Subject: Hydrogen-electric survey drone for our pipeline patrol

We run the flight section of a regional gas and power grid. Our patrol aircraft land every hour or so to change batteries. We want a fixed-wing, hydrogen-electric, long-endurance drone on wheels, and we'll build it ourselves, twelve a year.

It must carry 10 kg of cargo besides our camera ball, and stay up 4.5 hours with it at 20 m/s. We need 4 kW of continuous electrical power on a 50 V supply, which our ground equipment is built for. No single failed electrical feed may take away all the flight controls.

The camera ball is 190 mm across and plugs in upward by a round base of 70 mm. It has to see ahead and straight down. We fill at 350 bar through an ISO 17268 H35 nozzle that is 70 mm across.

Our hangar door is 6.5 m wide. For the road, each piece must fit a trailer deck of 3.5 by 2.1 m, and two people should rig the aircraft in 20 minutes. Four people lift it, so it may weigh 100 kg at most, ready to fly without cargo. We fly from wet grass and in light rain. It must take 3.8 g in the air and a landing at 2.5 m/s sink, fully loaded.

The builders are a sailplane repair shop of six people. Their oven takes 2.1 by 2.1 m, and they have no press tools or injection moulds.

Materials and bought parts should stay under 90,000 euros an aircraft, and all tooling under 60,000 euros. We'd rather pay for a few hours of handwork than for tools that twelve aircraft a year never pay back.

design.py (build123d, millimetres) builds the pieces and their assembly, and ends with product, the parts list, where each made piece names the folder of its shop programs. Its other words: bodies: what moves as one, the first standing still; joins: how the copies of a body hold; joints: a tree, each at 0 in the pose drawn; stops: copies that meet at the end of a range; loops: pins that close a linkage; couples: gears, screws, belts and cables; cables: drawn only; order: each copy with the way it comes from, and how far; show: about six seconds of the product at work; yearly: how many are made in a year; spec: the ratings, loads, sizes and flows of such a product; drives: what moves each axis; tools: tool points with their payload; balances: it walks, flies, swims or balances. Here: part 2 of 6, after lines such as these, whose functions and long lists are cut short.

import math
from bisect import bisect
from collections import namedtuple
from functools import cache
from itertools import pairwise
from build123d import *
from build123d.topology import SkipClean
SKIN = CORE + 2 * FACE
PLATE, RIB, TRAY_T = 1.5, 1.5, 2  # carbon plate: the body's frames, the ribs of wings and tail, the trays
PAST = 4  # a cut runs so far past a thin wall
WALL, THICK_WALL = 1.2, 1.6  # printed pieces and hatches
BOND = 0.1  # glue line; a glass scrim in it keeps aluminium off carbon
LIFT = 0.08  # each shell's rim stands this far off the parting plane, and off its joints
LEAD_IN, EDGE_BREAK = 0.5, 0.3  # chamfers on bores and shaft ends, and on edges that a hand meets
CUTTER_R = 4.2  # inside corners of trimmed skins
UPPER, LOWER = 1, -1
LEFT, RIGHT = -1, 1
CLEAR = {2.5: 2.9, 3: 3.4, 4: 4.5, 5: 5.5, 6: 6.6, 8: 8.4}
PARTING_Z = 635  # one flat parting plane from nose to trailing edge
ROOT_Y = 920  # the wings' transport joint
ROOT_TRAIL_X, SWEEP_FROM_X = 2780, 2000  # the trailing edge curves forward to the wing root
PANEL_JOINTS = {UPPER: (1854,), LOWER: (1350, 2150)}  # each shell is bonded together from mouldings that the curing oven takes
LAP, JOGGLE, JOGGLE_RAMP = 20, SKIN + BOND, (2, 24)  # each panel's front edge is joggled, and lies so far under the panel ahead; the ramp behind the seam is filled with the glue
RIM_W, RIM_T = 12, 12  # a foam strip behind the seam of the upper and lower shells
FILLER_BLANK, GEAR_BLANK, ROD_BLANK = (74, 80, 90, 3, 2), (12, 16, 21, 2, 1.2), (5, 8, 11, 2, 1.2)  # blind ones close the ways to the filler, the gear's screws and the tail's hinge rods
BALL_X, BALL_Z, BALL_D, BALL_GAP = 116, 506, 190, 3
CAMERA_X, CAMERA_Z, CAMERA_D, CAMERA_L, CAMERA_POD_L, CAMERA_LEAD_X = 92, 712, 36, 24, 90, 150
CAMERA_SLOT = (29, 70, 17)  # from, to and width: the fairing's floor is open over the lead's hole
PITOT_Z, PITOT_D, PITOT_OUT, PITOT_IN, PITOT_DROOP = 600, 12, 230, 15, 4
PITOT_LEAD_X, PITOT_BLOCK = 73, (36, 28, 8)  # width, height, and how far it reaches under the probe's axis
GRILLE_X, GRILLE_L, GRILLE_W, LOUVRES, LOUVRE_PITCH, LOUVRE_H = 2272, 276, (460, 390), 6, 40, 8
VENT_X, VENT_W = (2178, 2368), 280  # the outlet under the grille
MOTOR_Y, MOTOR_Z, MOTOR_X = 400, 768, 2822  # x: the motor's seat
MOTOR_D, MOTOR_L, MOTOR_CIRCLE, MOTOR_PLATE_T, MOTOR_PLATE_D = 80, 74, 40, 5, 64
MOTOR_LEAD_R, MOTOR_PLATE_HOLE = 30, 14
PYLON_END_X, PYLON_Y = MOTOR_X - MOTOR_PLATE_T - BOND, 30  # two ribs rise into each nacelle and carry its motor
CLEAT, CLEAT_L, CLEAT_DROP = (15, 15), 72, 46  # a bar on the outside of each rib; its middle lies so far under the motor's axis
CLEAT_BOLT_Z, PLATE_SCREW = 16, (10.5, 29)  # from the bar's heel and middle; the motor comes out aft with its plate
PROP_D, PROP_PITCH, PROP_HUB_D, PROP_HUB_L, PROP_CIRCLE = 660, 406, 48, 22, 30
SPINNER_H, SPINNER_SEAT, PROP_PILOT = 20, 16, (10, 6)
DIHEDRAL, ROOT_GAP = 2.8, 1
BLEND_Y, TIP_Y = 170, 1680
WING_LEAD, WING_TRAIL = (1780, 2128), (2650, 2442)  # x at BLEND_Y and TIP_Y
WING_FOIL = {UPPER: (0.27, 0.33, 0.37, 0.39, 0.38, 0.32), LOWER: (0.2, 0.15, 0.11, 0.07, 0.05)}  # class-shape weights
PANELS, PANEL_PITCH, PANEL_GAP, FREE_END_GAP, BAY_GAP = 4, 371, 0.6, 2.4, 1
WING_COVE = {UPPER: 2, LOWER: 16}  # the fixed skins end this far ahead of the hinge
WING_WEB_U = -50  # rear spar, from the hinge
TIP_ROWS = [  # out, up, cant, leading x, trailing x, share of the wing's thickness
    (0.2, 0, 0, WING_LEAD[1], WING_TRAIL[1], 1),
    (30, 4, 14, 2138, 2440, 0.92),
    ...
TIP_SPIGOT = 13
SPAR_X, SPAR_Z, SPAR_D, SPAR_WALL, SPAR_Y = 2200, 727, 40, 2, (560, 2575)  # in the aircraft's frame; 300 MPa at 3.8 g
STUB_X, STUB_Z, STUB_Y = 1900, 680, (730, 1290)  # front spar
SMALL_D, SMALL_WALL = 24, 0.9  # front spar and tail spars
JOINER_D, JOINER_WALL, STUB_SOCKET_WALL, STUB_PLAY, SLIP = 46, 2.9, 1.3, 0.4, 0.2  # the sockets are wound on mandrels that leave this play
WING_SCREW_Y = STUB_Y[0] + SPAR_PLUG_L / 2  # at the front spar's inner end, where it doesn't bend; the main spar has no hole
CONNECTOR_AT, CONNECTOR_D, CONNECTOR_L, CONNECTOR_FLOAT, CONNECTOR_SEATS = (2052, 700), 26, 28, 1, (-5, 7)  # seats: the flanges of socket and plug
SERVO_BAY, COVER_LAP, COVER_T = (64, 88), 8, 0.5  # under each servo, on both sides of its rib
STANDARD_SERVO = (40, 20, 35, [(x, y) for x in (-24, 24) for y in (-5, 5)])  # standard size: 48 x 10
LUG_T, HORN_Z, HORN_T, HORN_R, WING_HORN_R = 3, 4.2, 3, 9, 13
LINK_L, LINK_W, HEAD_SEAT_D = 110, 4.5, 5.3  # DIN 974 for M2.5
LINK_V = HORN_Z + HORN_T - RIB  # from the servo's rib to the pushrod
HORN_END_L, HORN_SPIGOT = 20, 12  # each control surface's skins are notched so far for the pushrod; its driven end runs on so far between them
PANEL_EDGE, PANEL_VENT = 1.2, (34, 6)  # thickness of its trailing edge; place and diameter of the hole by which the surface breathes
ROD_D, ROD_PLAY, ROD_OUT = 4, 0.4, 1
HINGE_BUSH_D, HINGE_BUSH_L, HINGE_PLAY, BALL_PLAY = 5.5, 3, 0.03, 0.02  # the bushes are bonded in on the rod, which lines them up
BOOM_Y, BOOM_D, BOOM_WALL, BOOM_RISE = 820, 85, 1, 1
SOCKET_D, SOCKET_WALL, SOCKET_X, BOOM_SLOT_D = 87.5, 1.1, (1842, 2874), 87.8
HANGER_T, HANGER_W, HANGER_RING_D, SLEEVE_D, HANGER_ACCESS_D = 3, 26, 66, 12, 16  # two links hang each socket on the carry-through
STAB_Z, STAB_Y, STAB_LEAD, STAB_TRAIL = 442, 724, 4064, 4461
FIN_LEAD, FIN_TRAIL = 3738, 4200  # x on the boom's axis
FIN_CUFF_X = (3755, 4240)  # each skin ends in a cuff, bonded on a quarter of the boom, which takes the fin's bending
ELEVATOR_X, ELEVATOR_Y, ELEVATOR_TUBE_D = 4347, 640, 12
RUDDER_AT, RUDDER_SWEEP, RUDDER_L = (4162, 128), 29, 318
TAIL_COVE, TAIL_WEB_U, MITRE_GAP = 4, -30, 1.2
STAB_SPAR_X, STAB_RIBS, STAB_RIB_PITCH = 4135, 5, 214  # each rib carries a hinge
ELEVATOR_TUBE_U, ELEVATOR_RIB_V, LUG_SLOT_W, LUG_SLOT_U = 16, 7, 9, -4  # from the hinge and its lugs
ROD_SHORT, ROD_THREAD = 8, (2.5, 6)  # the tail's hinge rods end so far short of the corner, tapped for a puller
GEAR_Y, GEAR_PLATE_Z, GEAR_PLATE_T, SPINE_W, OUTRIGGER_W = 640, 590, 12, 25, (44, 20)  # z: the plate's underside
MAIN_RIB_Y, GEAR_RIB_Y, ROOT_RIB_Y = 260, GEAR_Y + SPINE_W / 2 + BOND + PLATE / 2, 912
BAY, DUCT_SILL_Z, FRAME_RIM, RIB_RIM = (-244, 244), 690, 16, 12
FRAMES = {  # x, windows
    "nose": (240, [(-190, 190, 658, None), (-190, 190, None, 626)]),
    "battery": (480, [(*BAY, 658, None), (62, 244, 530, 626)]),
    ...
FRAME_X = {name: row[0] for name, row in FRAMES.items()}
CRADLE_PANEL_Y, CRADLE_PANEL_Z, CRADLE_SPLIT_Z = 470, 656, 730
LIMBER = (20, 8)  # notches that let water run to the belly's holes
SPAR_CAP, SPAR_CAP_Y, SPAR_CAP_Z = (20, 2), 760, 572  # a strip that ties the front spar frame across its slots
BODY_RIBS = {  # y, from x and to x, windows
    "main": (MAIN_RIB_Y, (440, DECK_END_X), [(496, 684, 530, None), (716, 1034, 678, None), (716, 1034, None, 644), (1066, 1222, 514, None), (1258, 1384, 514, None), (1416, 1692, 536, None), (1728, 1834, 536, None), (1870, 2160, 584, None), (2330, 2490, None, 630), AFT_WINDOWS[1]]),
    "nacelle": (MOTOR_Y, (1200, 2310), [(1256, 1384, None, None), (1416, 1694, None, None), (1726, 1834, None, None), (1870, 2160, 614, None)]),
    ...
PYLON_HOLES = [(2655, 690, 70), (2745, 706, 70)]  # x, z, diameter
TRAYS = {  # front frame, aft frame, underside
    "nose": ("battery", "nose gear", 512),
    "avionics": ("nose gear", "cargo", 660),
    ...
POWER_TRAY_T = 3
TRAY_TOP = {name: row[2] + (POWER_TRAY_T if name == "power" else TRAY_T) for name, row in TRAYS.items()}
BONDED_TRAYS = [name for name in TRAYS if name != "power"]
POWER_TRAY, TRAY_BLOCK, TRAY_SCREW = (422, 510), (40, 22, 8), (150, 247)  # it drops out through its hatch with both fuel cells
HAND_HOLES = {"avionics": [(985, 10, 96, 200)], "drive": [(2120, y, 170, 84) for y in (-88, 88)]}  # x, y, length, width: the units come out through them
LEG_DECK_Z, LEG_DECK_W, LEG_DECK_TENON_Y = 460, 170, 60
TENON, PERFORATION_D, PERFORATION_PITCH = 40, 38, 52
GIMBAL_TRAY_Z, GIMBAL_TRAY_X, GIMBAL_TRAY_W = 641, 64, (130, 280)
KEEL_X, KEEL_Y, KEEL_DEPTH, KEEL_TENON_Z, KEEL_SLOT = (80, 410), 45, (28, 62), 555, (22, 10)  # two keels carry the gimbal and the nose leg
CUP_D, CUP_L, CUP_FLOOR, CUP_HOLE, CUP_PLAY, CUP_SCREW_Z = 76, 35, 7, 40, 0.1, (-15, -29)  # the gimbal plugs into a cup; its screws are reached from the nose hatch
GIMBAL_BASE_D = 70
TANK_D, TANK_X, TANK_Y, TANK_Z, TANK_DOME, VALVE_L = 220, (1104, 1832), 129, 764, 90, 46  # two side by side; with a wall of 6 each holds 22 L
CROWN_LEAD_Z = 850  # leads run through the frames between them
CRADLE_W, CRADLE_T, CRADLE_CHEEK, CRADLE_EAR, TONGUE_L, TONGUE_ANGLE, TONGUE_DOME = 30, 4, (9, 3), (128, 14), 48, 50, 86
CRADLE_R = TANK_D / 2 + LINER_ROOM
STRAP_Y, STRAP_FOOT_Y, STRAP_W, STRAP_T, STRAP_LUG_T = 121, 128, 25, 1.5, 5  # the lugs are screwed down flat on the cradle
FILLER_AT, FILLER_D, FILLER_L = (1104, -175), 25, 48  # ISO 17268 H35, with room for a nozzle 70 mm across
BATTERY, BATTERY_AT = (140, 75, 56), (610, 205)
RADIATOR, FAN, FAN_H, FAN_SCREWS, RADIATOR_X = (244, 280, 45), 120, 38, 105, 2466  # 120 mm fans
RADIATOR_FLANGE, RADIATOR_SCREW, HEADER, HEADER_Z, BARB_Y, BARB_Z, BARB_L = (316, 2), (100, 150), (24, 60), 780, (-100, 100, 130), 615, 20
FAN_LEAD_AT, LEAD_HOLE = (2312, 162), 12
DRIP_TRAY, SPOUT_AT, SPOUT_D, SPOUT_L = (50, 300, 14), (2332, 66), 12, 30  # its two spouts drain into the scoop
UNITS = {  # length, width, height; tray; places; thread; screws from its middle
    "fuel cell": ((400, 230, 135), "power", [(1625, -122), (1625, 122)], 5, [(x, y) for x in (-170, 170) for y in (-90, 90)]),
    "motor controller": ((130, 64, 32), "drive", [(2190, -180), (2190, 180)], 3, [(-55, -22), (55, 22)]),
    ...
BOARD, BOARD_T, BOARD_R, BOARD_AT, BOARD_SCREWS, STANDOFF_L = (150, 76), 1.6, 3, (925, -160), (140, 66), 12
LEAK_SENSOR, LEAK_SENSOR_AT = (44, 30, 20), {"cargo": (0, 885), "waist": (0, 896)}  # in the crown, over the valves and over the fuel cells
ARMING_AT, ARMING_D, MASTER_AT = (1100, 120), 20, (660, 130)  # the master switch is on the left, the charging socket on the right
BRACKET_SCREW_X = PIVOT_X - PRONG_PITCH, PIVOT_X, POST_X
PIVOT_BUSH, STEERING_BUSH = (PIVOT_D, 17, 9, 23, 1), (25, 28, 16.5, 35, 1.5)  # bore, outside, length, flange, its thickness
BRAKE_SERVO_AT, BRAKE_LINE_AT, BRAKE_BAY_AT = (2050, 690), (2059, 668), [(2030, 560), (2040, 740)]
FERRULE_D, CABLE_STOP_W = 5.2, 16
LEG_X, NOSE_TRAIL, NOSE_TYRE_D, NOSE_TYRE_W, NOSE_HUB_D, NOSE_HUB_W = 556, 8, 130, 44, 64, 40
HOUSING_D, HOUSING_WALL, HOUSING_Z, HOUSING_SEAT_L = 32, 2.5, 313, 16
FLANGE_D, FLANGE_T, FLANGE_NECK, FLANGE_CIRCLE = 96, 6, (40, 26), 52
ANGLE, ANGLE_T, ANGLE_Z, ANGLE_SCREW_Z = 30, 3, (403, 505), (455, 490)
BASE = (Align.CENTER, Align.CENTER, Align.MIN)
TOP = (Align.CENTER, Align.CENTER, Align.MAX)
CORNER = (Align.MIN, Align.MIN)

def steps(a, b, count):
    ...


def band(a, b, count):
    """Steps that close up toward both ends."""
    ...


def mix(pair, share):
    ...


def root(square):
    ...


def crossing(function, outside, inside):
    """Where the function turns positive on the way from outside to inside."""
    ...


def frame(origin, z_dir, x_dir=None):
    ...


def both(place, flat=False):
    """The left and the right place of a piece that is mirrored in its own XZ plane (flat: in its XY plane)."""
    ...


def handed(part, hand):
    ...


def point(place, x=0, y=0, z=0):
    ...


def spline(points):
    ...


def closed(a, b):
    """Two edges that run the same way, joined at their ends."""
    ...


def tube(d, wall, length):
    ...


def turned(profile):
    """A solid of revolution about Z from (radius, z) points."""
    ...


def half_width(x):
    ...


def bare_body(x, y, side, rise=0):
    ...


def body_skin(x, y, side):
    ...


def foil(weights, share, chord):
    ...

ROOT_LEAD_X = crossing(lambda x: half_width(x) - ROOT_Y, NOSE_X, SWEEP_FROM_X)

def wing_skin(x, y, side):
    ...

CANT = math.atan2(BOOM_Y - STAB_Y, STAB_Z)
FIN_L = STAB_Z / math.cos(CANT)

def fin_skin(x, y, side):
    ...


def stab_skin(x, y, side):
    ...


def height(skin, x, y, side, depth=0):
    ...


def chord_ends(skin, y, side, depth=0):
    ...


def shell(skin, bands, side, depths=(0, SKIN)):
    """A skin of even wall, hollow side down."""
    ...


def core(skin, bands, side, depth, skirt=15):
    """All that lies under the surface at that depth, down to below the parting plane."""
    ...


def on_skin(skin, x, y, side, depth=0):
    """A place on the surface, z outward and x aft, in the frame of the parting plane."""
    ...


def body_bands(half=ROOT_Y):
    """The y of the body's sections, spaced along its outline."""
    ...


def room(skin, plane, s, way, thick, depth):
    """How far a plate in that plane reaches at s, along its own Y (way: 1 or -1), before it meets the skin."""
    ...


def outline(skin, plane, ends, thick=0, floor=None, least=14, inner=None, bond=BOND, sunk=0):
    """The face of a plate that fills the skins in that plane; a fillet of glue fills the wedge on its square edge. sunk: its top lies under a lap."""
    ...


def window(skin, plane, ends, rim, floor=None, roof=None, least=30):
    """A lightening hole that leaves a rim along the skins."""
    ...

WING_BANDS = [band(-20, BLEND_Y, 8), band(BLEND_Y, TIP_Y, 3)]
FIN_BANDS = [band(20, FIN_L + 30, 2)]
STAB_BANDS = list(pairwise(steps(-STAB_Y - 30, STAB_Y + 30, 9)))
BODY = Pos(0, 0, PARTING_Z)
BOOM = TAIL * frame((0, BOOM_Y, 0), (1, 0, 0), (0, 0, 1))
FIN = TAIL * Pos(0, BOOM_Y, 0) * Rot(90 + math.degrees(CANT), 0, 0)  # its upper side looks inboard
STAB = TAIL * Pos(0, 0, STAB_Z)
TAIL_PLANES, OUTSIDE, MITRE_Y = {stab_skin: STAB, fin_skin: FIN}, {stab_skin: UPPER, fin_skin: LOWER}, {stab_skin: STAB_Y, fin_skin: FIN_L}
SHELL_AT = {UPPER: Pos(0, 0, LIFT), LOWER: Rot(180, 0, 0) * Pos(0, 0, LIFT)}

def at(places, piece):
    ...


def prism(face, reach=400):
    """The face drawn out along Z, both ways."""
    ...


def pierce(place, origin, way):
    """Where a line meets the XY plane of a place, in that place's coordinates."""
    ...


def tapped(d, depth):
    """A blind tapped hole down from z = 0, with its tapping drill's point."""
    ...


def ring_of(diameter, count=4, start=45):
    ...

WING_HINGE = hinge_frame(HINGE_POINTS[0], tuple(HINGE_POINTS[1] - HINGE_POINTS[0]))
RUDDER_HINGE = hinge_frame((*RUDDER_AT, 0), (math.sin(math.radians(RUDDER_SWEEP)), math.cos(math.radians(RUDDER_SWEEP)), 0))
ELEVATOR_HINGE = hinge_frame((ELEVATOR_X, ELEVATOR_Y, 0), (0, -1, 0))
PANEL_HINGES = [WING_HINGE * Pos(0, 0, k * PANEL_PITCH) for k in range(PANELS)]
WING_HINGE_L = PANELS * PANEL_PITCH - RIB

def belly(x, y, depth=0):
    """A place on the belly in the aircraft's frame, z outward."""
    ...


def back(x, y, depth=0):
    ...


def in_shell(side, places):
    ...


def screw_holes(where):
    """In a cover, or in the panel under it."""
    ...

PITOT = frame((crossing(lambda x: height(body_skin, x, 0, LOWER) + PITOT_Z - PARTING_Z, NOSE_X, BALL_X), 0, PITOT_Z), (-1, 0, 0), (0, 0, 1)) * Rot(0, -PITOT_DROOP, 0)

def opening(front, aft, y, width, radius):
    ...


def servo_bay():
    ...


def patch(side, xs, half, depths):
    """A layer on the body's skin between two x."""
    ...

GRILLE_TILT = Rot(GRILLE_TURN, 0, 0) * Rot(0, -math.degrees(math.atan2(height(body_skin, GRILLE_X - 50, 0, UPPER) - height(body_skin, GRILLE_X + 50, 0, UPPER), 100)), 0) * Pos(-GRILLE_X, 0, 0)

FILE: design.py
def make_grille():
    xs = (GRILLE_X - GRILLE_L / 2, GRILLE_X + GRILLE_L / 2)
    half = lambda x: mix(GRILLE_W, (x - xs[0]) / GRILLE_L) / 2
    louvres = [GRILLE_X + (k - (LOUVRES - 1) / 2) * LOUVRE_PITCH for k in range(LOUVRES)]
    with BuildPart() as flat:
        add(patch(UPPER, (xs[0] - 2, xs[1] + 2), GRILLE_W[0] / 2 + 2, (-BOND - WALL, -BOND)))
        with BuildSketch() as edge:
            Polygon(*((x, hand * half(x)) for x, hand in zip((*xs, *xs[::-1]), (LEFT, LEFT, RIGHT, RIGHT))), align=None)
            fillet(edge.vertices(), 16)
            with Locations([(x + LOUVRE_PITCH / 2, 0) for x in louvres[:-1]]):
                RectangleRounded(LOUVRE_PITCH - 12, VENT_W, 5, mode=Mode.SUBTRACT)
        extrude(amount=300, mode=Mode.INTERSECT)
        for x in louvres:
            sections = []
            for t in band(-1, 1, 8):
                y, tall = t * (half(x) - 8), 1.5 + LOUVRE_H * (1 - t**4)
                foot = lambda dx: Vector(x + dx, y, height(body_skin, x + dx, y, UPPER, -BOND - WALL / 2))
                sections.append(Wire.make_polygon([foot(-4.5), foot(4.5), foot(4.5) + (0, 0, tall), foot(2) + (0, 0, tall)]))
            add(Solid.make_loft(sections))
        with Locations(in_shell(UPPER, screw_holes("Grille")[1])):
            Cylinder(CLEAR[3] / 2, 10, mode=Mode.SUBTRACT)
    with BuildPart() as part:
        add(flat.part.transform_shape(Matrix(GRILLE_TILT.wrapped.Transformation())))
    return part.part


CAMERA = frame((CAMERA_X, 0, CAMERA_Z), (1, 0, 0), (0, 0, 1))


def make_camera_fairing():
    """In the upper shell's frame."""
    r = CAMERA_D / 2
    with BuildPart() as part:
        with Locations(in_shell(UPPER, [CAMERA])):
            add(turned([(r - 3, 0), (r - 1, 0), (r, 2), (r, CAMERA_POD_L), (0, CAMERA_POD_L), (0, CAMERA_SLOT[1]), (r - 5, CAMERA_SLOT[1]), (r - 5, CAMERA_L), (r - 3, CAMERA_L)]))
            with Locations((0, 0, CAMERA_SLOT[0])):
                Box(r, CAMERA_SLOT[2], CAMERA_SLOT[1] - CAMERA_SLOT[0], align=(Align.MAX, *BASE[1:]), mode=Mode.SUBTRACT)
        add(core(bare_body, [band(-r - 5, r + 5, 4)], UPPER, -BOND), mode=Mode.SUBTRACT)
    return part.part


def make_pitot_block():
    """In the lower shell's frame: it is bonded in the tip of the nose, and the probe in it."""
    width, high, under = PITOT_BLOCK
    with BuildPart() as part:
        with Locations(in_shell(LOWER, [PITOT * Pos(-under, 0, -PITOT_IN)])):
            Box(high, width, 2 * PITOT_IN, align=(Align.MIN, *BASE[1:]))
        add(core(bare_body, [band(-width, width, 6)], LOWER, SKIN + BOND), mode=Mode.INTERSECT)
        with Locations(in_shell(LOWER, [PITOT])):
            Cylinder(PITOT_D / 2 + BOND, 4 * PITOT_IN, mode=Mode.SUBTRACT)
    return part.part


# ---------------------------------------------------------------- motor mounts
MOTOR = frame((MOTOR_X, MOTOR_Y, MOTOR_Z), (1, 0, 0), (0, 0, 1))
CLEAT_HEEL_Y, CLEAT_Z = PYLON_Y + PLATE / 2, MOTOR_Z - CLEAT_DROP
PLATE_SCREWS = [(i * PLATE_SCREW[1] - CLEAT_DROP, j * (CLEAT_HEEL_Y + PLATE_SCREW[0])) for i in (-1, 1) for j in (-1, 1)]


def make_motor_plate():
    """About the motor's axis, X up."""
    with BuildPart() as part:
        with BuildSketch(Plane.XY.offset(-MOTOR_PLATE_T)):
            Circle(MOTOR_PLATE_D / 2)
            with Locations((-CLEAT_DROP, 0)):
                RectangleRounded(CLEAT_L, 2 * PLATE_SCREWS[-1][1] + CLEAT_L - 2 * PLATE_SCREW[1], 6)
            with Locations((-CLEAT_DROP - CLEAT_L / 2, 0)):  # for cooling air
                RectangleRounded(CLEAT_L, 2 * PYLON_Y, 12, mode=Mode.SUBTRACT)
            Circle(9, mode=Mode.SUBTRACT)
            with Locations(ring_of(MOTOR_CIRCLE) + PLATE_SCREWS):
                Circle(CLEAR[4] / 2, mode=Mode.SUBTRACT)
            with Locations((-MOTOR_LEAD_R, 0)):
                Circle(MOTOR_PLATE_HOLE / 2, mode=Mode.SUBTRACT)
        extrude(amount=MOTOR_PLATE_T)
    return part.part


def make_spinner():
    """It covers the propeller's screws; its post is centred in the hub and screwed to the motor's shaft."""
    r, post = PROP_HUB_D / 2, PROP_HUB_L - PROP_PILOT[1]
    with BuildPart() as part:
        with BuildSketch(Plane.XZ):
            Ellipse(r, SPINNER_H)
            Ellipse(r - THICK_WALL, SPINNER_H - THICK_WALL, mode=Mode.SUBTRACT)
            Rectangle(r, SPINNER_H, align=CORNER, mode=Mode.INTERSECT)
            with Locations((0, -post)):
                Rectangle((PROP_PILOT[0] - SLIP) / 2, post + SPINNER_H - 1, align=CORNER)
        revolve(axis=Axis.Z)
        Cylinder(CLEAR[4] / 2, 4 * SPINNER_H, mode=Mode.SUBTRACT)
        with Locations((0, 0, SPINNER_SEAT)):
            Cylinder(3.75, SPINNER_H, align=BASE, mode=Mode.SUBTRACT)
    return part.part


CLEAT_BOLTS = [frame((CLEAT[0], CLEAT[1] / 2, k * CLEAT_BOLT_Z), (1, 0, 0)) for k in (-1, 1)]
CLEAT_THREADS = [frame((PLATE_SCREW[0], 0, k * PLATE_SCREW[1]), (0, -1, 0)) for k in (-1, 1)]


def make_motor_cleat():
    """Its heel is the Z axis; X runs out from the rib, Y forward from the motor's plate."""
    with BuildPart() as part:
        Box(*CLEAT, CLEAT_L, align=(*CORNER, Align.CENTER))
        with Locations(CLEAT_BOLTS):
            Cylinder(CLEAR[4] / 2, CLEAT[0], align=TOP, mode=Mode.SUBTRACT)
        with Locations(CLEAT_THREADS):
            Cylinder(2, CLEAT[1], align=TOP, mode=Mode.SUBTRACT)
    return part.part


# ---------------------------------------------------------------- trimmed skins of wings and tail
def offcut(skin, side, rule, way, shares=(0.006, 0.03, 0.08, 0.16, 0.28, 0.42, 0.6, 0.8, 0.99)):
    """What is trimmed off a skin's end: all beyond the line on which y = rule(outer height, inner height)."""
    points = []
    for share in shares:
        y = rule(0, 0)
        for _ in range(8):
            x = mix(chord_ends(skin, y, side), share)
            y = rule(*(max(height(skin, x, y, side, depth), -SKIN) + LIFT for depth in (0, SKIN)))
        points.append(Vector(x, y))
    line = Edge.make_spline(points)
    ahead, behind, far = line @ 0 - (line % 0) * 25, line @ 1 + (line % 1) * 40, rule(0, 0) + way * 70
    corners = [line @ 1, behind, Vector(behind.X + 30, behind.Y), Vector(behind.X + 30, far), Vector(ahead.X - 40, far), Vector(ahead.X - 40, ahead.Y), ahead, line @ 0]
    return Face(Wire([line, *(Edge.make_line(a, b) for a, b in zip(corners, corners[1:]))]))


def flat_place(hinge):
    """A hinge's place on the parting plane: X aft, Y along it."""
    plane = Plane(hinge)
    return frame((plane.origin.X, plane.origin.Y, 0), (0, 0, 1), plane.x_dir)


def panel_bay(hinge, length, cove):
    face = Face(Wire.make_polygon([(-cove, -BAY_GAP), (260, -BAY_GAP), (260, length + BAY_GAP), (-cove, length + BAY_GAP)]))
    return flat_place(hinge) * face.fillet_2d(CUTTER_R, face.vertices())


*SERVO_BAYS, RUDDER_SERVO_BAY, ELEVATOR_SERVO_BAY = [flat_place(hinge * Pos(-LINK_L - 6, 0, -RIB / 2)) for hinge in (*PANEL_HINGES, RUDDER_HINGE, ELEVATOR_HINGE)]


def wing_offcuts(side):
    lean = side * math.tan(math.radians(DIHEDRAL))
    root_line = offcut(wing_skin, side, lambda outer, inner: ROOT_GAP + lean * outer, -1, (0.02, 0.1, 0.25, 0.45, 0.7, 0.99))
    return [root_line, panel_bay(WING_HINGE, WING_HINGE_L, WING_COVE[side])] + at(SERVO_BAYS, servo_bay()) * (side == LOWER)


MITRE = math.tan(math.pi / 4 - CANT / 2)


def mitre(skin, side, end, outside):
    """The fins and the stabilizer meet in a sharp mitre."""
    if outside:
        return offcut(skin, side, lambda outer, inner: end - MITRE_GAP + MITRE * inner, 1, (0.0015, 0.04, 0.09, 0.17, 0.28, 0.42, 0.6, 0.8, 0.99))
    return offcut(skin, side, lambda outer, inner: end - MITRE_GAP - MITRE * outer, 1)


def fin_offcuts(side):
    return [mitre(fin_skin, side, FIN_L, side == LOWER), panel_bay(RUDDER_HINGE, RUDDER_L, TAIL_COVE)] + [RUDDER_SERVO_BAY * servo_bay()] * (side == UPPER)


def stab_offcuts(side):
    end, bay = mitre(stab_skin, side, STAB_Y, side == UPPER), ELEVATOR_SERVO_BAY * servo_bay()
    return [end, end.mirror(Plane.XZ), panel_bay(ELEVATOR_HINGE * Pos(0, 0, 2 * ELEVATOR_Y), 2 * ELEVATOR_Y, TAIL_COVE)] + [bay, bay.translate((0, -2 * ELEVATOR_SERVO_BAY.position.Y))] * (side == LOWER)


@cache
def trimmed(skin, side):
    bands, offcuts = {wing_skin: (WING_BANDS, wing_offcuts), fin_skin: (FIN_BANDS, fin_offcuts), stab_skin: (STAB_BANDS, stab_offcuts)}[skin]
    with BuildPart() as part:
        add(shell(skin, bands, side))
        add([prism(face) for face in offcuts(side)], mode=Mode.SUBTRACT)
    return part.part


def make_wing_skin(side, hand):
    return handed(trimmed(wing_skin, side), side * hand)


def boom_bar(radius, xs):
    """Along the boom, in a fin skin's frame."""
    return Solid.make_cylinder(radius, xs[1] - xs[0], Plane((xs[0], 0, -LIFT), (0, 0, -1), (1, 0, 0)))


def rod_port(skin):
    """Where the rudder's hinge line leaves the stabilizer, and the elevator's leaves the fin."""
    hinge, way = (FIN * RUDDER_HINGE, 1) if skin is stab_skin else (STAB * ELEVATOR_HINGE, -1)
    line = lambda v: point(TAIL_PLANES[skin].inverse() * hinge, z=way * v)
    p = line(crossing(lambda v: OUTSIDE[skin] * line(v).Z - height(skin, line(v).X, line(v).Y, UPPER), 0, FIN_L))
    return p.X, p.Y


def rod_holes(skin, side):
    """In a skin's own frame."""
    place = on_skin(skin, *rod_port(skin), UPPER) * Rot(0, 0, 30)
    return (both(place) if skin is stab_skin else [place]) * (side == OUTSIDE[skin])


def make_fin_skin(side, hand):
    """The upper side is the inboard one."""
    quarter = Solid.make_box(FIN_CUFF_X[1] + 1, BOOM_D, BOOM_D)
    with BuildPart() as part:
        add((boom_bar(BOOM_D / 2 + BOND + SKIN, FIN_CUFF_X) & quarter) - core(fin_skin, FIN_BANDS, side, SKIN / 2))
        add(trimmed(fin_skin, side))
        add(boom_bar(BOOM_D / 2 + BOND, (FIN_LEAD - 10, FIN_CUFF_X[1] + 10)), mode=Mode.SUBTRACT)
        for place in rod_holes(fin_skin, side):
            with Locations(place):
                Cylinder(ROD_BLANK[1] / 2, 2 * PAST, mode=Mode.SUBTRACT)
    return handed(part.part, side * hand)


def make_stabilizer_skin(side):
    with BuildPart() as part:
        add(trimmed(stab_skin, side))
        for place in rod_holes(stab_skin, side):
            with Locations(place):
                Cylinder(ROD_BLANK[1] / 2, 2 * PAST, mode=Mode.SUBTRACT)
    return part.part


def make_servo_cover():
    # The film is drawn flat; it bends to the skin and is held by clear tape
    with BuildPart() as part:
        with BuildSketch():
            RectangleRounded(SERVO_BAY[0] + 2 * COVER_LAP, SERVO_BAY[1] + 2 * COVER_LAP, 2 * COVER_LAP)
        extrude(amount=COVER_T)
    return part.part


def cover_place(skin, side, bay):
    """In the frame of the skin's parting plane: level with both ends of the bay, and on the highest point of its rim."""
    over = lambda p: height(skin, p.X, p.Y, side) + LIFT - side * p.Z
    place, reach = on_skin(skin, bay.position.X, bay.position.Y, side) * Rot(0, 0, side * bay.orientation.Z), SERVO_BAY[1] / 2 + COVER_LAP
    place *= Rot(math.degrees(math.atan2(over(point(place, y=reach)) - over(point(place, y=-reach)), 2 * reach)), 0, 0)
    rim = [wire @ t for wire in (servo_bay().outer_wire(), servo_bay().outer_wire().offset_2d(COVER_LAP)) for t in steps(0, 1, 48)]
    return place * Pos(0, 0, BOND / 2 + max(over(point(place, *p)) for p in rim))


def tip_section(row, depth=0):
    out, up, cant, lead, trail, slim = row
    place = Plane(Pos(0, TIP_Y + out, up) * Rot(cant, 0, 0))
    ends = (lead + 2 * depth, trail - 14 * depth / slim)
    rise = lambda x, side: max(slim * root(foil(WING_FOIL[side], (x - lead) / (trail - lead), trail - lead)) - depth, 0.5)
    xs = [mix(ends, t * t * (1.6 - 0.6 * t)) for t in steps(0, 1, 10)[1:]]
    points = [(x, 0, rise(x, UPPER)) for x in xs[::-1]] + [(ends[0], 0, 0)] + [(x, 0, -rise(x, LOWER)) for x in xs]
    line = spline([place.from_local_coords(p) for p in points])
    return Wire([line, Edge.make_line(line @ 1, line @ 0)])


def make_wing_tip(hand):
    """In the wing's frame, with a spigot between the skins."""
    across = lambda y: Plane((0, y, 0), (1, 0, 0), (0, -1, 0))
    spigot = outline(wing_skin, across(TIP_Y), (WING_LEAD[1] - 30, WING_TRAIL[1]), least=8)
    hollow = [[mix(pair, share) for pair in zip(a, b)] for a, b, share in zip(TIP_ROWS, TIP_ROWS[1:], [0.08] + [0] * 5)] + [[mix(pair, 0.94) for pair in zip(*TIP_ROWS[-2:])]]
    with BuildPart() as part:
        add(Solid.make_loft([tip_section(row) for row in TIP_ROWS]))
        extrude(across(TIP_Y + 0.6) * spigot, TIP_SPIGOT, dir=(0, -1, 0))
        add(Solid.make_loft([tip_section(row, 1.6) for row in hollow]), mode=Mode.SUBTRACT)
        with BuildSketch(across(TIP_Y + 5)):
            with Locations([(WING_LEAD[1] + x, 12) for x in (58, 104, 150, 194)]):
                Circle(15)
        extrude(amount=TIP_SPIGOT + 6, mode=Mode.SUBTRACT)
    return handed(part.part, hand)


# ---------------------------------------------------------------- control surfaces: Z along the hinge, X aft
def panel_side(skin, hinge, v, way, depth, thin):
    """One side of a panel's section: the nose's radius, and the points from the nose's tangent to the trailing edge."""
    plane = Plane(hinge * Pos(0, 0, v))
    radius = min(math.hypot(u, room(skin, plane, u, side, 0, SKIN + 1.3)) for u in range(-16, 17, 2) for side in (-1, 1)) - depth
    trail = lambda depth, thin: crossing(lambda u: room(skin, plane, u, 1, 0, depth) - room(skin, plane, u, -1, 0, depth) - thin, 260, 0)
    points = [Vector(u, room(skin, plane, u, way, 0, depth), v) for u in steps(0.4 * trail(0, 0), trail(depth, thin), 3)]
    turn = math.atan2(points[0].Y, points[0].X) + way * math.acos(radius / math.hypot(points[0].X, points[0].Y))
    return radius, [Vector(radius * math.cos(turn), radius * math.sin(turn), v), *points]


def panel_section(skin, hinge, v, depth=0):
    (radius, a), (_, b) = (panel_side(skin, hinge, v, way, depth, PANEL_EDGE if depth < WALL + BOND else 4) for way in (-1, 1))
    return Wire([Edge.make_three_point_arc(a[0], (-radius, 0, v), b[0]), Edge.make_line(b[0], b[1]), spline(b[1:]), Edge.make_line(b[-1], a[-1]), spline(a[1:]), Edge.make_line(a[0], a[1])])


def panel_body(skin, hinge, ends, depth=0):
    return Solid.make_loft([panel_section(skin, hinge, v, depth) for v in ends], ruled=True)


HORN_V = LINK_V + LINK_W  # the face on which the pushrod's ball is screwed
BUSH_SEAT_D, ROD_SEAT_D = HINGE_BUSH_D + 2 * BOND, ROD_D + 2 * BOND
WING_PANEL_END, RUDDER_END = PANEL_PITCH - RIB - FREE_END_GAP, RUDDER_L - FREE_END_GAP
STAB_RIB_V = [ELEVATOR_Y + (k - (STAB_RIBS - 1) / 2) * STAB_RIB_PITCH for k in range(STAB_RIBS)]


def horn_hub(horns):
    """The hub on the rod, the bosses of the inserts, and the cheek with holes that clear the screws' heads; and the seats of bush and inserts."""
    radius = max(horns)
    with BuildPart() as hub:
        with BuildSketch(Plane.XY.offset(HORN_V)):
            SlotCenterToCenter(2 * radius, 7, rotation=90)
            Circle(6)
        extrude(amount=8)
        with Locations((0, 0, PANEL_GAP)):
            Cylinder(radius - 4.8, HORN_V, align=BASE)
        with BuildSketch(Plane.XY.offset(PANEL_GAP)):
            SlotCenterToCenter(2 * radius, HEAD_SEAT_D + 2.6, rotation=90)
            with Locations([(0, y) for y in horns]):
                Circle(HEAD_SEAT_D / 2, mode=Mode.SUBTRACT)
        extrude(amount=LINK_V - PANEL_GAP - 0.3)
    return hub.part, [Solid.make_cylinder(BUSH_SEAT_D / 2, PANEL_GAP + HINGE_BUSH_L), *(Solid.make_cylinder(1.75, 6, Plane((0, y, HORN_V))) for y in horns)]


Surface = namedtuple("Surface", "skin hinge end notch horns")  # end: of its skins, along the hinge; notch: how far aft of the hinge they are cut away for the pushrod
SURFACES = [Surface(wing_skin, hinge, WING_PANEL_END, -3, [WING_HORN_R]) for hinge in PANEL_HINGES]  # two flaps, then two ailerons
SURFACES += [Surface(skin, hinge, end, HORN_R + 4, [-HORN_R, HORN_R]) for skin, hinge, end in ((stab_skin, ELEVATOR_HINGE, 2 * ELEVATOR_Y - PANEL_GAP), (fin_skin, RUDDER_HINGE, RUDDER_END))]
ELEVATOR, RUDDER = PANELS, PANELS + 1


@cache
def panel_rim(k, side):
    """The frame of a surface's upper or lower skin: its rim lies in the plane from the hinge to the trailing edge."""
    skin, hinge, end, *_ = SURFACES[k]
    middle = (PANEL_GAP + end) / 2
    trail = sum((panel_side(skin, hinge, middle, way, 0, PANEL_EDGE)[1][-1] for way in (-1, 1)), Vector())
    return Rot(0, 0, math.degrees(math.atan2(trail.Y, trail.X))) * frame((0, 0, middle), (0, -1, 0), (1, 0, 0)) * SHELL_AT[side]


def panel_line(k, side, v, depth, past=0):
    """In that frame: half the section, from the nose to where it runs out on the rim's plane, or so far past it."""
    skin, hinge, *_ = SURFACES[k]
    radius, points = panel_side(skin, hinge, v, -side, depth, PANEL_EDGE)
    points = [point(panel_rim(k, side).inverse(), *p) for p in points]
    axis, slope = Vector(0, points[0].Y, -LIFT), points[-1] - points[-2]
    points[-1] -= slope * ((points[-1].Z + past) / slope.Z)
    arc = Edge.make_three_point_arc((-radius, axis.Y, 0), axis + Vector(-radius, 0, radius) * math.sqrt(0.5), points[0])
    return [spline([arc @ t for t in steps(0, 1, 8)]), Edge.make_line(*points[:2]), Edge.make_spline(points[1:])]


def panel_skin_ends(k):
    return PANEL_GAP, SURFACES[k].end

def panel_offcuts(k, side):
    """In a skin's frame: the notch for the pushrod. The elevator has one at each end, and a slot for each hinge lug."""
    middle = mix(panel_skin_ends(k), 0.5)
    notch = lambda v: opening(WING_WEB_U, SURFACES[k].notch, side * (v - middle), 2 * HORN_END_L, CUTTER_R)
    if k != ELEVATOR:
        return [notch(0)]
    return [notch(0), notch(2 * middle), *(opening(TAIL_WEB_U, LUG_SLOT_U, v - middle, LUG_SLOT_W, CUTTER_R) for v in STAB_RIB_V)]


@cache
def panel_skin(k, side):
    sections = []
    for v in panel_skin_ends(k):
        outer, inner = (panel_line(k, side, v, depth) for depth in (0, SKIN))
        sections.append(Wire([*outer, Edge.make_line(outer[-1] @ 1, inner[-1] @ 1), *inner, Edge.make_line(inner[0] @ 0, outer[0] @ 0)]))
    with BuildPart() as part:
        add(Solid.make_loft(sections, ruled=True))
        add([prism(face) for face in panel_offcuts(k, side)], mode=Mode.SUBTRACT)
    return part.part


def make_panel_skin(k, side, hand=RIGHT):
    return handed(panel_skin(k, side), hand)


def panel_room(k, v, depth=SKIN + BOND):
    """The section between a surface's skins."""
    skin, hinge, *_ = SURFACES[k]
    return panel_section(skin, hinge, v, depth)


@cache
def horn_end(k):
    """It is bonded between the skins, and takes the pushrod."""
    skin, hinge, _, _, horns = SURFACES[k]
    hub, seats = horn_hub(horns)
    with BuildPart() as part:
        add(panel_body(skin, hinge, (HORN_V, HORN_END_L + HORN_SPIGOT), SKIN + BOND))
        if k == ELEVATOR:
            with Locations((ELEVATOR_TUBE_U, 0, HORN_END_L)):
                Cylinder(ELEVATOR_TUBE_D / 2 + BOND, HORN_SPIGOT, align=BASE, mode=Mode.SUBTRACT)
        else:
            add(panel_body(skin, hinge, (HORN_V + 2, HORN_END_L + HORN_SPIGOT + 1), SKIN + BOND + THICK_WALL), mode=Mode.SUBTRACT)
        add(hub)
        add(seats, mode=Mode.SUBTRACT)
        Cylinder((ROD_D + ROD_PLAY) / 2, 4 * HORN_END_L, mode=Mode.SUBTRACT)
        with Locations((PANEL_VENT[0], 0)):
            Cylinder(PANEL_VENT[1] / 2, 4 * HORN_END_L, mode=Mode.SUBTRACT)
    return part.part


def make_horn_end(k, hand=RIGHT):
    return handed(horn_end(k), hand)


def panel_rib_v(k):
    return SURFACES[k].end - HINGE_BUSH_L / 2


def make_panel_rib(k):
    """It closes the free end, and holds a bush; the elevator has one at each hinge."""
    with BuildPart() as part:
        with BuildSketch(Plane.XY.offset(-RIB / 2)):
            add(Pos(0, 0, -panel_rib_v(k)) * Face(panel_room(k, panel_rib_v(k))))
            Circle(BUSH_SEAT_D / 2, mode=Mode.SUBTRACT)
            if k == ELEVATOR:
                with Locations((ELEVATOR_TUBE_U, 0)):
                    Circle(ELEVATOR_TUBE_D / 2 + BOND, mode=Mode.SUBTRACT)
        extrude(amount=RIB)
    return part.part


def make_elevator_tube():
    return tube(ELEVATOR_TUBE_D, SMALL_WALL, 2 * (ELEVATOR_Y - HORN_END_L - BOND))


ROD_L = {"wing": WING_HINGE_L + 2 * (RIB + ROD_OUT), "rudder": round((FIN_L - RUDDER_AT[1]) / math.cos(math.radians(RUDDER_SWEEP))) + RIB + ROD_OUT - ROD_SHORT, "elevator": 2 * (STAB_Y - ROD_SHORT)}


def make_hinge_rod(name):
    with BuildPart() as part:
        Cylinder(ROD_D / 2, ROD_L[name], align=BASE)
        if name != "wing":
            with Locations((0, 0, ROD_L[name])):
                add(tapped(*ROD_THREAD), mode=Mode.SUBTRACT)
    return part.part


# ---------------------------------------------------------------- frames, ribs and trays of the body: Y up from the ground
def frame_plane(x):
    return Plane((x, 0, -PARTING_Z), (0, 1, 0), (1, 0, 0))


def rib_plane(y):
    return Plane((0, y, -PARTING_Z), (1, 0, 0), (0, -1, 0))


def either_side(y, z):
    return [(-y, z), (y, z)]


def crossings():
    """Frames drop into the ribs, each slotted half way: (frame, rib, z at which the slots end)."""
    for name, x in FRAME_X.items():
        for rib, (y, (start, end), _) in BODY_RIBS.items():
            if start < x < end and (y < CRADLE_PANEL_Y or "cradle" not in name):
                middle = PARTING_Z + (height(body_skin, x, y, UPPER) - height(body_skin, x, y, LOWER)) / 2
                yield name, rib, CRADLE_SPLIT_Z if "cradle" in name else round(middle)


def tenon_places(tray):
    return [mix(tray_ends(tray), share) for share in (0.3, 0.75)]


def tray_ends(tray):
    front, aft, _ = TRAYS[tray]
    return FRAME_X[front] + PLATE / 2 + BOND, FRAME_X[aft] - PLATE / 2 - BOND


SLOT, TRAY_SLOT = PLATE + 2 * BOND, TRAY_T + 2 * BOND
ANGLE_SCREW_Y = ANGLE / 2 + ANGLE_T
GIMBAL_TENON_Y, KEEL_Z = GIMBAL_TRAY_W[1] / 2 - TENON, (TRAY_TOP["nose"] + BOND, GIMBAL_TRAY_Z - BOND)
HANGER_BOLT = frame(point(BOOM, z=SPAR_X), (0, 1, 0), Vector(SPAR_X, BOOM_Y, SPAR_Z) - point(BOOM, z=SPAR_X))  # X toward the carry-through
POWER_X = mix(tray_ends("power"), 0.5)
TRAY_SCREWS = [(POWER_X + i * TRAY_SCREW[0], j * TRAY_SCREW[1]) for j in (-1, 1) for i in (-1, 1)]
GEAR_TENONS = {"nacelle": [(x, OUTRIGGER_W[1]) for x in BRACKET_SCREW_X], "gear": [*((x, TENON) for x in BRACKET_SCREW_X), (BRAKE_LINE_AT[0], CABLE_STOP_W)]}  # x, width


@cache
def rim_edges():
    """The outer and inner edge of the strip behind the seam, from the nose to the root rib."""
    clear = lambda x, y: min(height(body_skin, x, y, side, SKIN + BOND) for side in (UPPER, LOWER)) + LIFT - RIM_T / 2
    ys = sorted({max(y, BOND) for ys in body_bands(ROOT_RIB_Y - PLATE / 2 - RIM_W) for y in ys})
    outer = Edge.make_spline([Vector(crossing(lambda x: clear(x, y), 0, SWEEP_FROM_X), y) for y in sorted(ys + [mix(pair, 0.5) for pair in pairwise(ys)])])
    return outer, Edge.make_spline([outer @ t + (outer % t).cross(Vector(0, 0, RIM_W)) for t in band(0, 1, 40)])


def behind_rim(axis, value):
    """The point of the strip's inner edge at that x (axis 0) or y (axis 1)."""
    inner = rim_edges()[1]
    return inner @ crossing(lambda t: tuple(inner @ t)[axis] - value, 0, 1)


def make_rim_strip():
    outer = rim_edges()[0]
    with BuildPart() as part:
        extrude(Face(closed(*rim_edges())), RIM_T / 2, both=True)
        with BuildSketch():  # room for the lower shell's first lap
            seam = PANEL_JOINTS[LOWER][0]
            ends = [crossing(lambda t: (outer @ t).X - x, 0, 1) for x in (seam - LAP - 4, seam, seam + JOGGLE_RAMP[1])]
            Polygon(*(outer @ t + (outer % t).cross(Vector(0, 0, depth)) for depth, way in ((JOGGLE + 4 * BOND, 1), (-PAST, -1)) for t in ends[::way]), align=None)
        extrude(amount=RIM_T, both=True, mode=Mode.SUBTRACT)
    return part.part


def lap_notches(plane, thick):
    """The room that the skins' laps take from a lengthwise plate."""
    for side, joints in PANEL_JOINTS.items():
        for x in (x for x in joints if half_width(x - LAP) > plane.origin.Y):
            floor = [(x + aft, room(body_skin, plane, x + aft, side, thick, SKIN + sunk)) for aft, sunk in ((-LAP - 1, JOGGLE + BOND), (JOGGLE_RAMP[0] + 1, JOGGLE + BOND), (JOGGLE_RAMP[1] + 3, 0))]
            yield Face(Wire.make_polygon([*floor, *((s, z + side * PAST) for s, z in floor[::-1])][::side]))


def strip_edge(side, y, x, thick):
    return room(body_skin, rib_plane(y), x, side, thick, SKIN + BOND)


def make_frame(name):
    x, windows = FRAMES[name]
    plane, cradle = frame_plane(x), "cradle" in name
    half = CRADLE_PANEL_Y if cradle else ROOT_RIB_Y - PLATE / 2 - BOND
    with BuildPart() as part:
        with BuildSketch(Plane.XY.offset(-PLATE / 2)):
            add(outline(body_skin, plane, (-half, half), PLATE, floor=CRADLE_PANEL_Z if cradle else None, least=30, sunk=JOGGLE * (x + PLATE in PANEL_JOINTS[UPPER])))
            for low, high, floor, roof in windows:
                for ends in sorted({(low, high), (-high, -low)}):
                    add(window(body_skin, plane, ends, FRAME_RIM, floor, roof), mode=Mode.SUBTRACT)
            for _, rib, z in (row for row in crossings() if row[0] == name):
                with Locations(either_side(BODY_RIBS[rib][0], z)):
                    if rib == "root":
                        Rectangle(PLATE + 2 * BOND, TENON / 2)
                    else:
                        Rectangle(SLOT, z, align=(Align.CENTER, Align.MAX), mode=Mode.SUBTRACT)
            if not cradle:
                with Locations((0, point(belly(x, 0)).Z)):
                    SlotOverall(*LIMBER, mode=Mode.SUBTRACT)
            if x > SOCKET_X[0]:
                with Locations(either_side(*pierce(BODY * plane.location, point(BOOM), Plane(BOOM).z_dir))):
                    Circle(SOCKET_D / 2 + 1.5 * BOND, mode=Mode.SUBTRACT)
                    if x > SPAR_X:  # here the socket lies on the belly
                        Rectangle(SOCKET_D - 14, SOCKET_D, align=(Align.CENTER, Align.MAX), mode=Mode.SUBTRACT)
            if x < ROOT_LEAD_X and not cradle:
                with Locations(either_side(behind_rim(0, x - PLATE / 2).Y - BOND + TENON / 2, PARTING_Z)):
                    Rectangle(TENON, RIM_T + 2 * BOND, mode=Mode.SUBTRACT)
            if TANK_X[0] < x < TANK_X[1]:
                arch = CRADLE_R + CRADLE_T + BOND
                with Locations(either_side(TANK_Y, TANK_Z)):
                    Circle(arch, mode=Mode.SUBTRACT)
                with Locations((0, TANK_Z)):
                    Rectangle(2 * (TANK_Y + arch), TANK_D, align=(Align.CENTER, Align.MAX), mode=Mode.SUBTRACT)
                with Locations((0, CROWN_LEAD_Z)):
                    Circle(LEAD_HOLE, mode=Mode.SUBTRACT)
            if cradle:  # room for the cradles' ears
                with Locations((0, TANK_Z + CRADLE_EAR[1] + BOND)):
                    Rectangle(2 * (TANK_Y + CRADLE_EAR[0] + BOND), TANK_D, align=(Align.CENTER, Align.MAX), mode=Mode.SUBTRACT)
                with Locations((0, CRADLE_SPLIT_Z)):
                    Rectangle(2 * MAIN_RIB_Y, TANK_D, align=(Align.CENTER, Align.MAX), mode=Mode.SUBTRACT)
            if name == "deck":  # the motors' cooling air also passes over it
                with Locations((0, round(point(back(x, MOTOR_Y + PYLON_Y)).Z) - PAST)):
                    Rectangle(2 * ROOT_Y, TENON, align=(Align.CENTER, Align.MIN), mode=Mode.SUBTRACT)
            if name == "nose":
                with Locations((0, GIMBAL_TRAY_Z + TRAY_T / 2)):
                    Rectangle(GIMBAL_TRAY_W[0] + 2 * BOND, TRAY_SLOT, mode=Mode.SUBTRACT)
                    Rectangle(2 * KEEL_Y + SLOT, KEEL_DEPTH[1], align=(Align.CENTER, Align.MAX), mode=Mode.SUBTRACT)
            if name == "battery":
                with Locations(either_side(GIMBAL_TENON_Y, GIMBAL_TRAY_Z + TRAY_T / 2)):
                    Rectangle(TENON + 2 * BOND, TRAY_SLOT, mode=Mode.SUBTRACT)
                with Locations(either_side(KEEL_Y, mix(KEEL_Z, 0.5))):
                    Rectangle(SLOT, KEEL_Z[1] - KEEL_Z[0] + 2 * BOND, mode=Mode.SUBTRACT)
            if name in ("battery", "nose gear"):
                with Locations(either_side(LEG_DECK_TENON_Y, LEG_DECK_Z + TRAY_T + BOND)):
                    Rectangle(TENON + 2 * BOND, 60, align=(Align.CENTER, Align.MAX), mode=Mode.SUBTRACT)
            if name == "nose gear":
                with Locations([(ANGLE_SCREW_Y, z) for z in ANGLE_SCREW_Z]):
                    Circle(CLEAR[4] / 2, mode=Mode.SUBTRACT)
                with Locations(either_side(KEEL_Y, KEEL_TENON_Z + TENON / 2)):
                    Rectangle(SLOT, TENON + 2 * BOND, mode=Mode.SUBTRACT)
            if name in LEAK_SENSOR_AT:
                with Locations(LEAK_SENSOR_AT[name]), Locations(LEAK_SENSOR_SCREWS):
                    Circle(CLEAR[3] / 2, mode=Mode.SUBTRACT)
        extrude(amount=PLATE)
    return part.part


LEAK_SENSOR_SCREWS = [(k * (LEAK_SENSOR[0] / 2 - 6), 0) for k in (-1, 1)]


def servo_cutout(servo):
    """The hole for a servo's case, and its screw holes; the output is at the origin."""
    length, width, _, screws = servo
    with BuildSketch() as sketch:
        with Locations(((width - length) / 2, 0)):
            Rectangle(length + 0.4, width + 0.4)
        with Locations(servo_screws(servo)):
            Circle(CLEAR[2.5] / 2)
    return sketch.sketch


def servo_screws(servo):
    length, width, _, screws = servo
    return [(x + (width - length) / 2, y) for x, y in screws]


def make_body_rib(name):
    y, ends, windows = BODY_RIBS[name]
    plane = rib_plane(y)
    with BuildPart() as part:
        with BuildSketch(Plane.XY.offset(-PLATE / 2)):
            add(outline(body_skin, plane, ends, PLATE, least=20, bond=BOND / 2 if name == "root" else BOND))
            if "pylon" in name:
                for x, z, d in PYLON_HOLES:
                    with Locations((x, z)):
                        Circle(d / 2, mode=Mode.SUBTRACT)
                with Locations([(MOTOR_X - MOTOR_PLATE_T - CLEAT[1] / 2, CLEAT_Z + k * CLEAT_BOLT_Z) for k in (-1, 1)]):
                    Circle(CLEAR[4] / 2, mode=Mode.SUBTRACT)
            if y < SPAR_CAP_Y:
                with Locations((SPAR_CAP_X + SPAR_CAP[1] / 2 + BOND, SPAR_CAP_Z)):
                    Rectangle(SPAR_CAP[1] + 1, SPAR_CAP[0] + 2 * BOND, align=(Align.MAX, Align.CENTER), mode=Mode.SUBTRACT)
            for low, high, floor, roof in windows:
                add(window(body_skin, plane, (low, high), FRAME_RIM, floor, roof), mode=Mode.SUBTRACT)
            for other, _, z in (row for row in crossings() if row[1] == name):
                if name == "root":
                    with Locations((FRAME_X[other], z)):
                        Rectangle(SLOT, TENON / 2 + 2 * BOND, mode=Mode.SUBTRACT)
                else:
                    with Locations((FRAME_X[other], z - BOND)):
                        Rectangle(SLOT, z, align=(Align.CENTER, Align.MIN), mode=Mode.SUBTRACT)
                    with Locations((FRAME_X[other], strip_edge(LOWER, y, FRAME_X[other], PLATE))):
                        SlotOverall(*LIMBER, mode=Mode.SUBTRACT)
            add(list(lap_notches(plane, PLATE)), mode=Mode.SUBTRACT)
            with Locations((SPAR_X, SPAR_Z)):
                Circle(JOINER_D / 2 + BOND, mode=Mode.SUBTRACT)
            if name == "main":
                with Locations([(x, TRAY_TOP[tray] - TRAY_T / 2) for tray in BONDED_TRAYS for x in tenon_places(tray)]):
                    Rectangle(TENON + 2 * BOND, TRAY_SLOT, mode=Mode.SUBTRACT)
                with Locations([(x, TRAY_TOP["power"] + TRAY_BLOCK[2] / 2) for x, _ in TRAY_SCREWS[:2]]):
                    Rectangle(TRAY_BLOCK[0] + 2 * BOND, TRAY_BLOCK[2] + 2 * BOND, mode=Mode.SUBTRACT)
            for x, width in GEAR_TENONS.get(name, []):
                with Locations((x, GEAR_PLATE_Z + GEAR_PLATE_T / 2)):
                    Rectangle(width + 2 * BOND, GEAR_PLATE_T + 2 * BOND, mode=Mode.SUBTRACT)
            if name in ("gear", "root"):
                with Locations((STUB_X, STUB_Z)):
                    Circle(STUB_SOCKET_D / 2 + BOND, mode=Mode.SUBTRACT)
            if name == "gear":
                with Locations(Pos(*BRAKE_SERVO_AT) * Rot(0, 0, -90)):
                    add(servo_cutout(STANDARD_SERVO), mode=Mode.SUBTRACT)
            if name == "root":
                with Locations(CONNECTOR_AT):
                    Circle(CONNECTOR_D / 2 + BOND, mode=Mode.SUBTRACT)
                with Locations((SPAR_X, point(HANGER_BOLT).Z)):
                    Circle(HANGER_ACCESS_D / 2, mode=Mode.SUBTRACT)
        extrude(amount=PLATE)
    return part.part


def make_spar_cap():
    with BuildPart() as part:
        Box(*SPAR_CAP, 2 * SPAR_CAP_Y)
    return part.part


STUB_SOCKET_D = SMALL_D + STUB_PLAY + 2 * STUB_SOCKET_WALL
SPAR_CAP_X = FRAME_X["front spar"] - (PLATE + SPAR_CAP[1]) / 2 - BOND
STEERING_SERVO = frame((LEG_X, LINK_L, TRAY_TOP["nose"] + LUG_T), (0, 0, 1), (0, -1, 0))
RADIATOR_SCREWS = [(RADIATOR_X + i * RADIATOR_SCREW[0], j * RADIATOR_SCREW[1]) for i in (-1, 0, 1) for j in (-1, 1)]
HEADER_X = RADIATOR_X - (RADIATOR[0] + HEADER[0]) / 2
BOARD_HOLES = [(i * BOARD_SCREWS[0] / 2, j * BOARD_SCREWS[1] / 2) for i in (-1, 1) for j in (-1, 1)]


def unit_screws(name):
    _, _, places, _, screws = UNITS[name]
    return [(x + dx, y + dy) for x, y in places for dx, dy in screws]


def make_tray(name):
    """X and Y are the aircraft's."""
    (front, aft), half = tray_ends(name), MAIN_RIB_Y - PLATE / 2 - BOND
    units = [unit for unit in UNITS if UNITS[unit][1] == name]
    taken = [(*place, *UNITS[unit][0][:2]) for unit in units for place in UNITS[unit][2]]
    taken += [(x, y, length + 16, width + 16) for x, y, length, width in HAND_HOLES.get(name, [])]
    taken += {"nose": [(LEG_X, 0, aft - front + 80, 2 * half)], "avionics": [(*BOARD_AT, *BOARD)], "cargo": [(*FILLER_AT, 60, 60)], "radiator": [(RADIATOR_X, 0, aft - front, 2 * half)]}.get(name, [])
    with BuildPart() as part:
        with BuildSketch():
            with Locations(((front + aft) / 2, 0)):
                Rectangle(aft - front, 2 * half)
                grid = [p.position for p in GridLocations(PERFORATION_PITCH, PERFORATION_PITCH, int((aft - front - 12) // PERFORATION_PITCH), 9)]
            with Locations([(x, 0) for x in tenon_places(name)]):
                Rectangle(TENON, 2 * MAIN_RIB_Y + PLATE)
            for p in grid:
                if all(abs(p.X - x) > (length + PERFORATION_D) / 2 or abs(p.Y - y) > (width + PERFORATION_D) / 2 for x, y, length, width in taken):
                    with Locations(p):
                        Circle(PERFORATION_D / 2, mode=Mode.SUBTRACT)
            for x, y, length, width in HAND_HOLES.get(name, []):
                with Locations((x, y)):
                    RectangleRounded(length, width, 20, mode=Mode.SUBTRACT)
            for unit in units:
                with Locations(unit_screws(unit)):
                    Circle(CLEAR[UNITS[unit][3]] / 2, mode=Mode.SUBTRACT)
            if name == "nose":
                with Locations((LEG_X, 0)):
                    Circle(STEERING_BUSH[3] / 2 + 0.25, mode=Mode.SUBTRACT)
                    with Locations(ring_of(FLANGE_CIRCLE)):
                        Circle(CLEAR[4] / 2, mode=Mode.SUBTRACT)
                with Locations(Pos(LEG_X, LINK_L) * Rot(0, 0, -90)):
                    add(servo_cutout(STANDARD_SERVO), mode=Mode.SUBTRACT)
                with Locations([(BATTERY_AT[0], hand * BATTERY_AT[1] + k * (BATTERY[1] / 2 + 1)) for hand in (LEFT, RIGHT) for k in (-1, 1)]):
                    Rectangle(STRAP_W + 2, PAST, mode=Mode.SUBTRACT)
                with Locations([(MASTER_AT[0], hand * MASTER_AT[1]) for hand in (LEFT, RIGHT)]):
                    Circle(LEAD_HOLE / 2, mode=Mode.SUBTRACT)
            if name == "cargo":
                with Locations(FILLER_AT):
                    Circle(ARMING_D / 2 + 0.25, mode=Mode.SUBTRACT)
            if name == "avionics":
                with Locations([(BOARD_AT[0] + x, BOARD_AT[1] + y) for x, y in BOARD_HOLES]):
                    Circle(CLEAR[3] / 2, mode=Mode.SUBTRACT)
            if name == "radiator":
                with Locations((RADIATOR_X, 0)):
                    RectangleRounded(RADIATOR[0] + 1, RADIATOR[0] + 1, 6, mode=Mode.SUBTRACT)
                with Locations((HEADER_X, 0)):
                    RectangleRounded(HEADER[0] + 6, HEADER[0] + 6, 3, mode=Mode.SUBTRACT)
                with Locations([(FAN_LEAD_AT[0], hand * FAN_LEAD_AT[1]) for hand in (LEFT, RIGHT)]):
                    Circle(LEAD_HOLE / 2, mode=Mode.SUBTRACT)
                with Locations(SPOUTS):
                    Circle(SPOUT_D / 2 + 2 * BOND, mode=Mode.SUBTRACT)
                with Locations(RADIATOR_SCREWS):
                    Circle(CLEAR[3] / 2, mode=Mode.SUBTRACT)
        extrude(amount=TRAY_T)
    return part.part


def make_power_tray():
    with BuildPart() as part:
        with BuildSketch():
            with Locations((POWER_X, 0)):
                RectangleRounded(*POWER_TRAY, 12)
            with Locations(UNITS["fuel cell"][2]):
                RectangleRounded(300, 150, 30, mode=Mode.SUBTRACT)
            with Locations(unit_screws("fuel cell") + TRAY_SCREWS):
                Circle(CLEAR[5] / 2, mode=Mode.SUBTRACT)
        extrude(amount=POWER_TRAY_T)
    return part.part


def make_tray_block():
    """About its screw; Y runs out through the main rib."""
    length, width, thick = TRAY_BLOCK
    with BuildPart() as part:
        with BuildSketch(Plane.XY.offset(-thick / 2)):
            with Locations((0, MAIN_RIB_Y + PLATE / 2 - TRAY_SCREW[1] - width / 2)):
                RectangleRounded(length, width, 1)
            Circle(2.5, mode=Mode.SUBTRACT)
        extrude(amount=thick)
    return part.part


def make_leg_deck():
    """A second hold on the nose leg, under the nose tray: the two take its bending as a couple."""
    front, aft = tray_ends("nose")
    with BuildPart() as part:
        with BuildSketch():
            with Locations(((front + aft) / 2, 0)):
                Rectangle(aft - front, LEG_DECK_W)
                with Locations((0, -LEG_DECK_TENON_Y), (0, LEG_DECK_TENON_Y)):
                    Rectangle(aft - front + 2 * (PLATE + BOND), TENON)
            with Locations((LEG_X, 0)):
                Circle(HOUSING_D / 2 + BOND, mode=Mode.SUBTRACT)
            with Locations((aft, ANGLE / 2)):
                Rectangle(2 * ANGLE + 4, ANGLE + 4, mode=Mode.SUBTRACT)
        extrude(amount=TRAY_T)
    return part.part


def make_keel():
    """X aft and Y up, in the aircraft's frame. It stands on the nose tray over the leg's flange, and runs through the battery frame to the gimbal."""
    (low, top), aft = KEEL_Z, tray_ends("nose")[1]
    tenon = [(aft, KEEL_TENON_Z), (aft + BOND + PLATE, KEEL_TENON_Z), (aft + BOND + PLATE, KEEL_TENON_Z + TENON), (aft, KEEL_TENON_Z + TENON)]
    with BuildPart() as part:
        with BuildSketch(Plane.XY.offset(-PLATE / 2)):
            Polygon((KEEL_X[0], top), *((x, top - depth) for x, depth in zip(KEEL_X, KEEL_DEPTH)), (FRAME_X["battery"] - 2 * PLATE, low), (aft, low), *tenon, (LEG_X, top), align=None)
            with Locations((LEG_X + HORN_R, CAP_TOP + LINK_W / 2)):  # for the steering pushrod
                SlotOverall(*KEEL_SLOT, mode=Mode.SUBTRACT)
        extrude(amount=PLATE)
    return part.part


GIMBAL_SCREWS = ring_of(56)
CUP_SCREWS = [frame((CUP_D / 2, 0, z), (1, 0, 0)) for z in CUP_SCREW_Z]


def make_gimbal_cup():
    """From the gimbal tray, down."""
    bore = (GIMBAL_BASE_D + CUP_PLAY) / 2
    with BuildPart() as part:
        add(turned([(CUP_HOLE / 2, 0), (CUP_D / 2, 0), (CUP_D / 2, -CUP_L), (bore + LEAD_IN, -CUP_L), (bore, LEAD_IN - CUP_L), (bore, -CUP_FLOOR), (CUP_HOLE / 2, -CUP_FLOOR)]))
        with Locations(GIMBAL_SCREWS):
            Cylinder(2, CUP_FLOOR, align=TOP, mode=Mode.SUBTRACT)
        with Locations(CUP_SCREWS):
            Cylinder(CLEAR[4] / 2, CUP_L, mode=Mode.SUBTRACT)
    return part.part


def make_gimbal_tray():
    step, aft = FRAME_X["nose"] + PLATE / 2 + BOND, FRAME_X["battery"] - PLATE / 2 - BOND
    with BuildPart() as part:
        with BuildSketch():
            with Locations((GIMBAL_TRAY_X + GIMBAL_TRAY_W[0] / 2, 0)):
                Circle(GIMBAL_TRAY_W[0] / 2)
                Rectangle(step - GIMBAL_TRAY_X, GIMBAL_TRAY_W[0], align=(Align.MIN, Align.CENTER))
            with Locations(((step + aft) / 2, 0)):
                Rectangle(aft - step, GIMBAL_TRAY_W[1])
                RectangleRounded(aft - step - 60, GIMBAL_TRAY_W[1] - 70, 30, mode=Mode.SUBTRACT)
            with Locations([(aft + BOND + PLATE / 2, y) for y in (-GIMBAL_TENON_Y, GIMBAL_TENON_Y)]):
                Rectangle(PLATE + 2 * BOND, TENON)
            with Locations((PITOT_LEAD_X, 0)):
                Circle(LEAD_HOLE / 3, mode=Mode.SUBTRACT)
            with Locations((BALL_X, 0)):
                Circle(10, mode=Mode.SUBTRACT)
                with Locations(GIMBAL_SCREWS):
                    Circle(CLEAR[4] / 2, mode=Mode.SUBTRACT)
        extrude(amount=TRAY_T)
    return part.part


def screwed_tube(d, wall, length, holes):
    """A tube with holes for M6 through its wall on the -X side."""
    with BuildPart() as part:
        add(tube(d, wall, length))
        with Locations([Pos(0, 0, z) * Rot(0, -90, 0) for z in holes]):
            Cylinder(CLEAR[6] / 2, d, align=BASE, mode=Mode.SUBTRACT)
    return part.part


JOINER_HALF = ROOT_RIB_Y + PLATE / 2
STUB_SOCKET_L = 270
STUB_SOCKET_Y = JOINER_HALF - STUB_SOCKET_L


def make_carry_through():
    return tube(JOINER_D, JOINER_WALL, 2 * JOINER_HALF)


def make_stub_socket():
    return screwed_tube(STUB_SOCKET_D, STUB_SOCKET_WALL, STUB_SOCKET_L, [WING_SCREW_Y - STUB_SOCKET_Y])


SOCKET_L, SLEEVE_L = SOCKET_X[1] - SOCKET_X[0], SOCKET_D + 2 * BOND
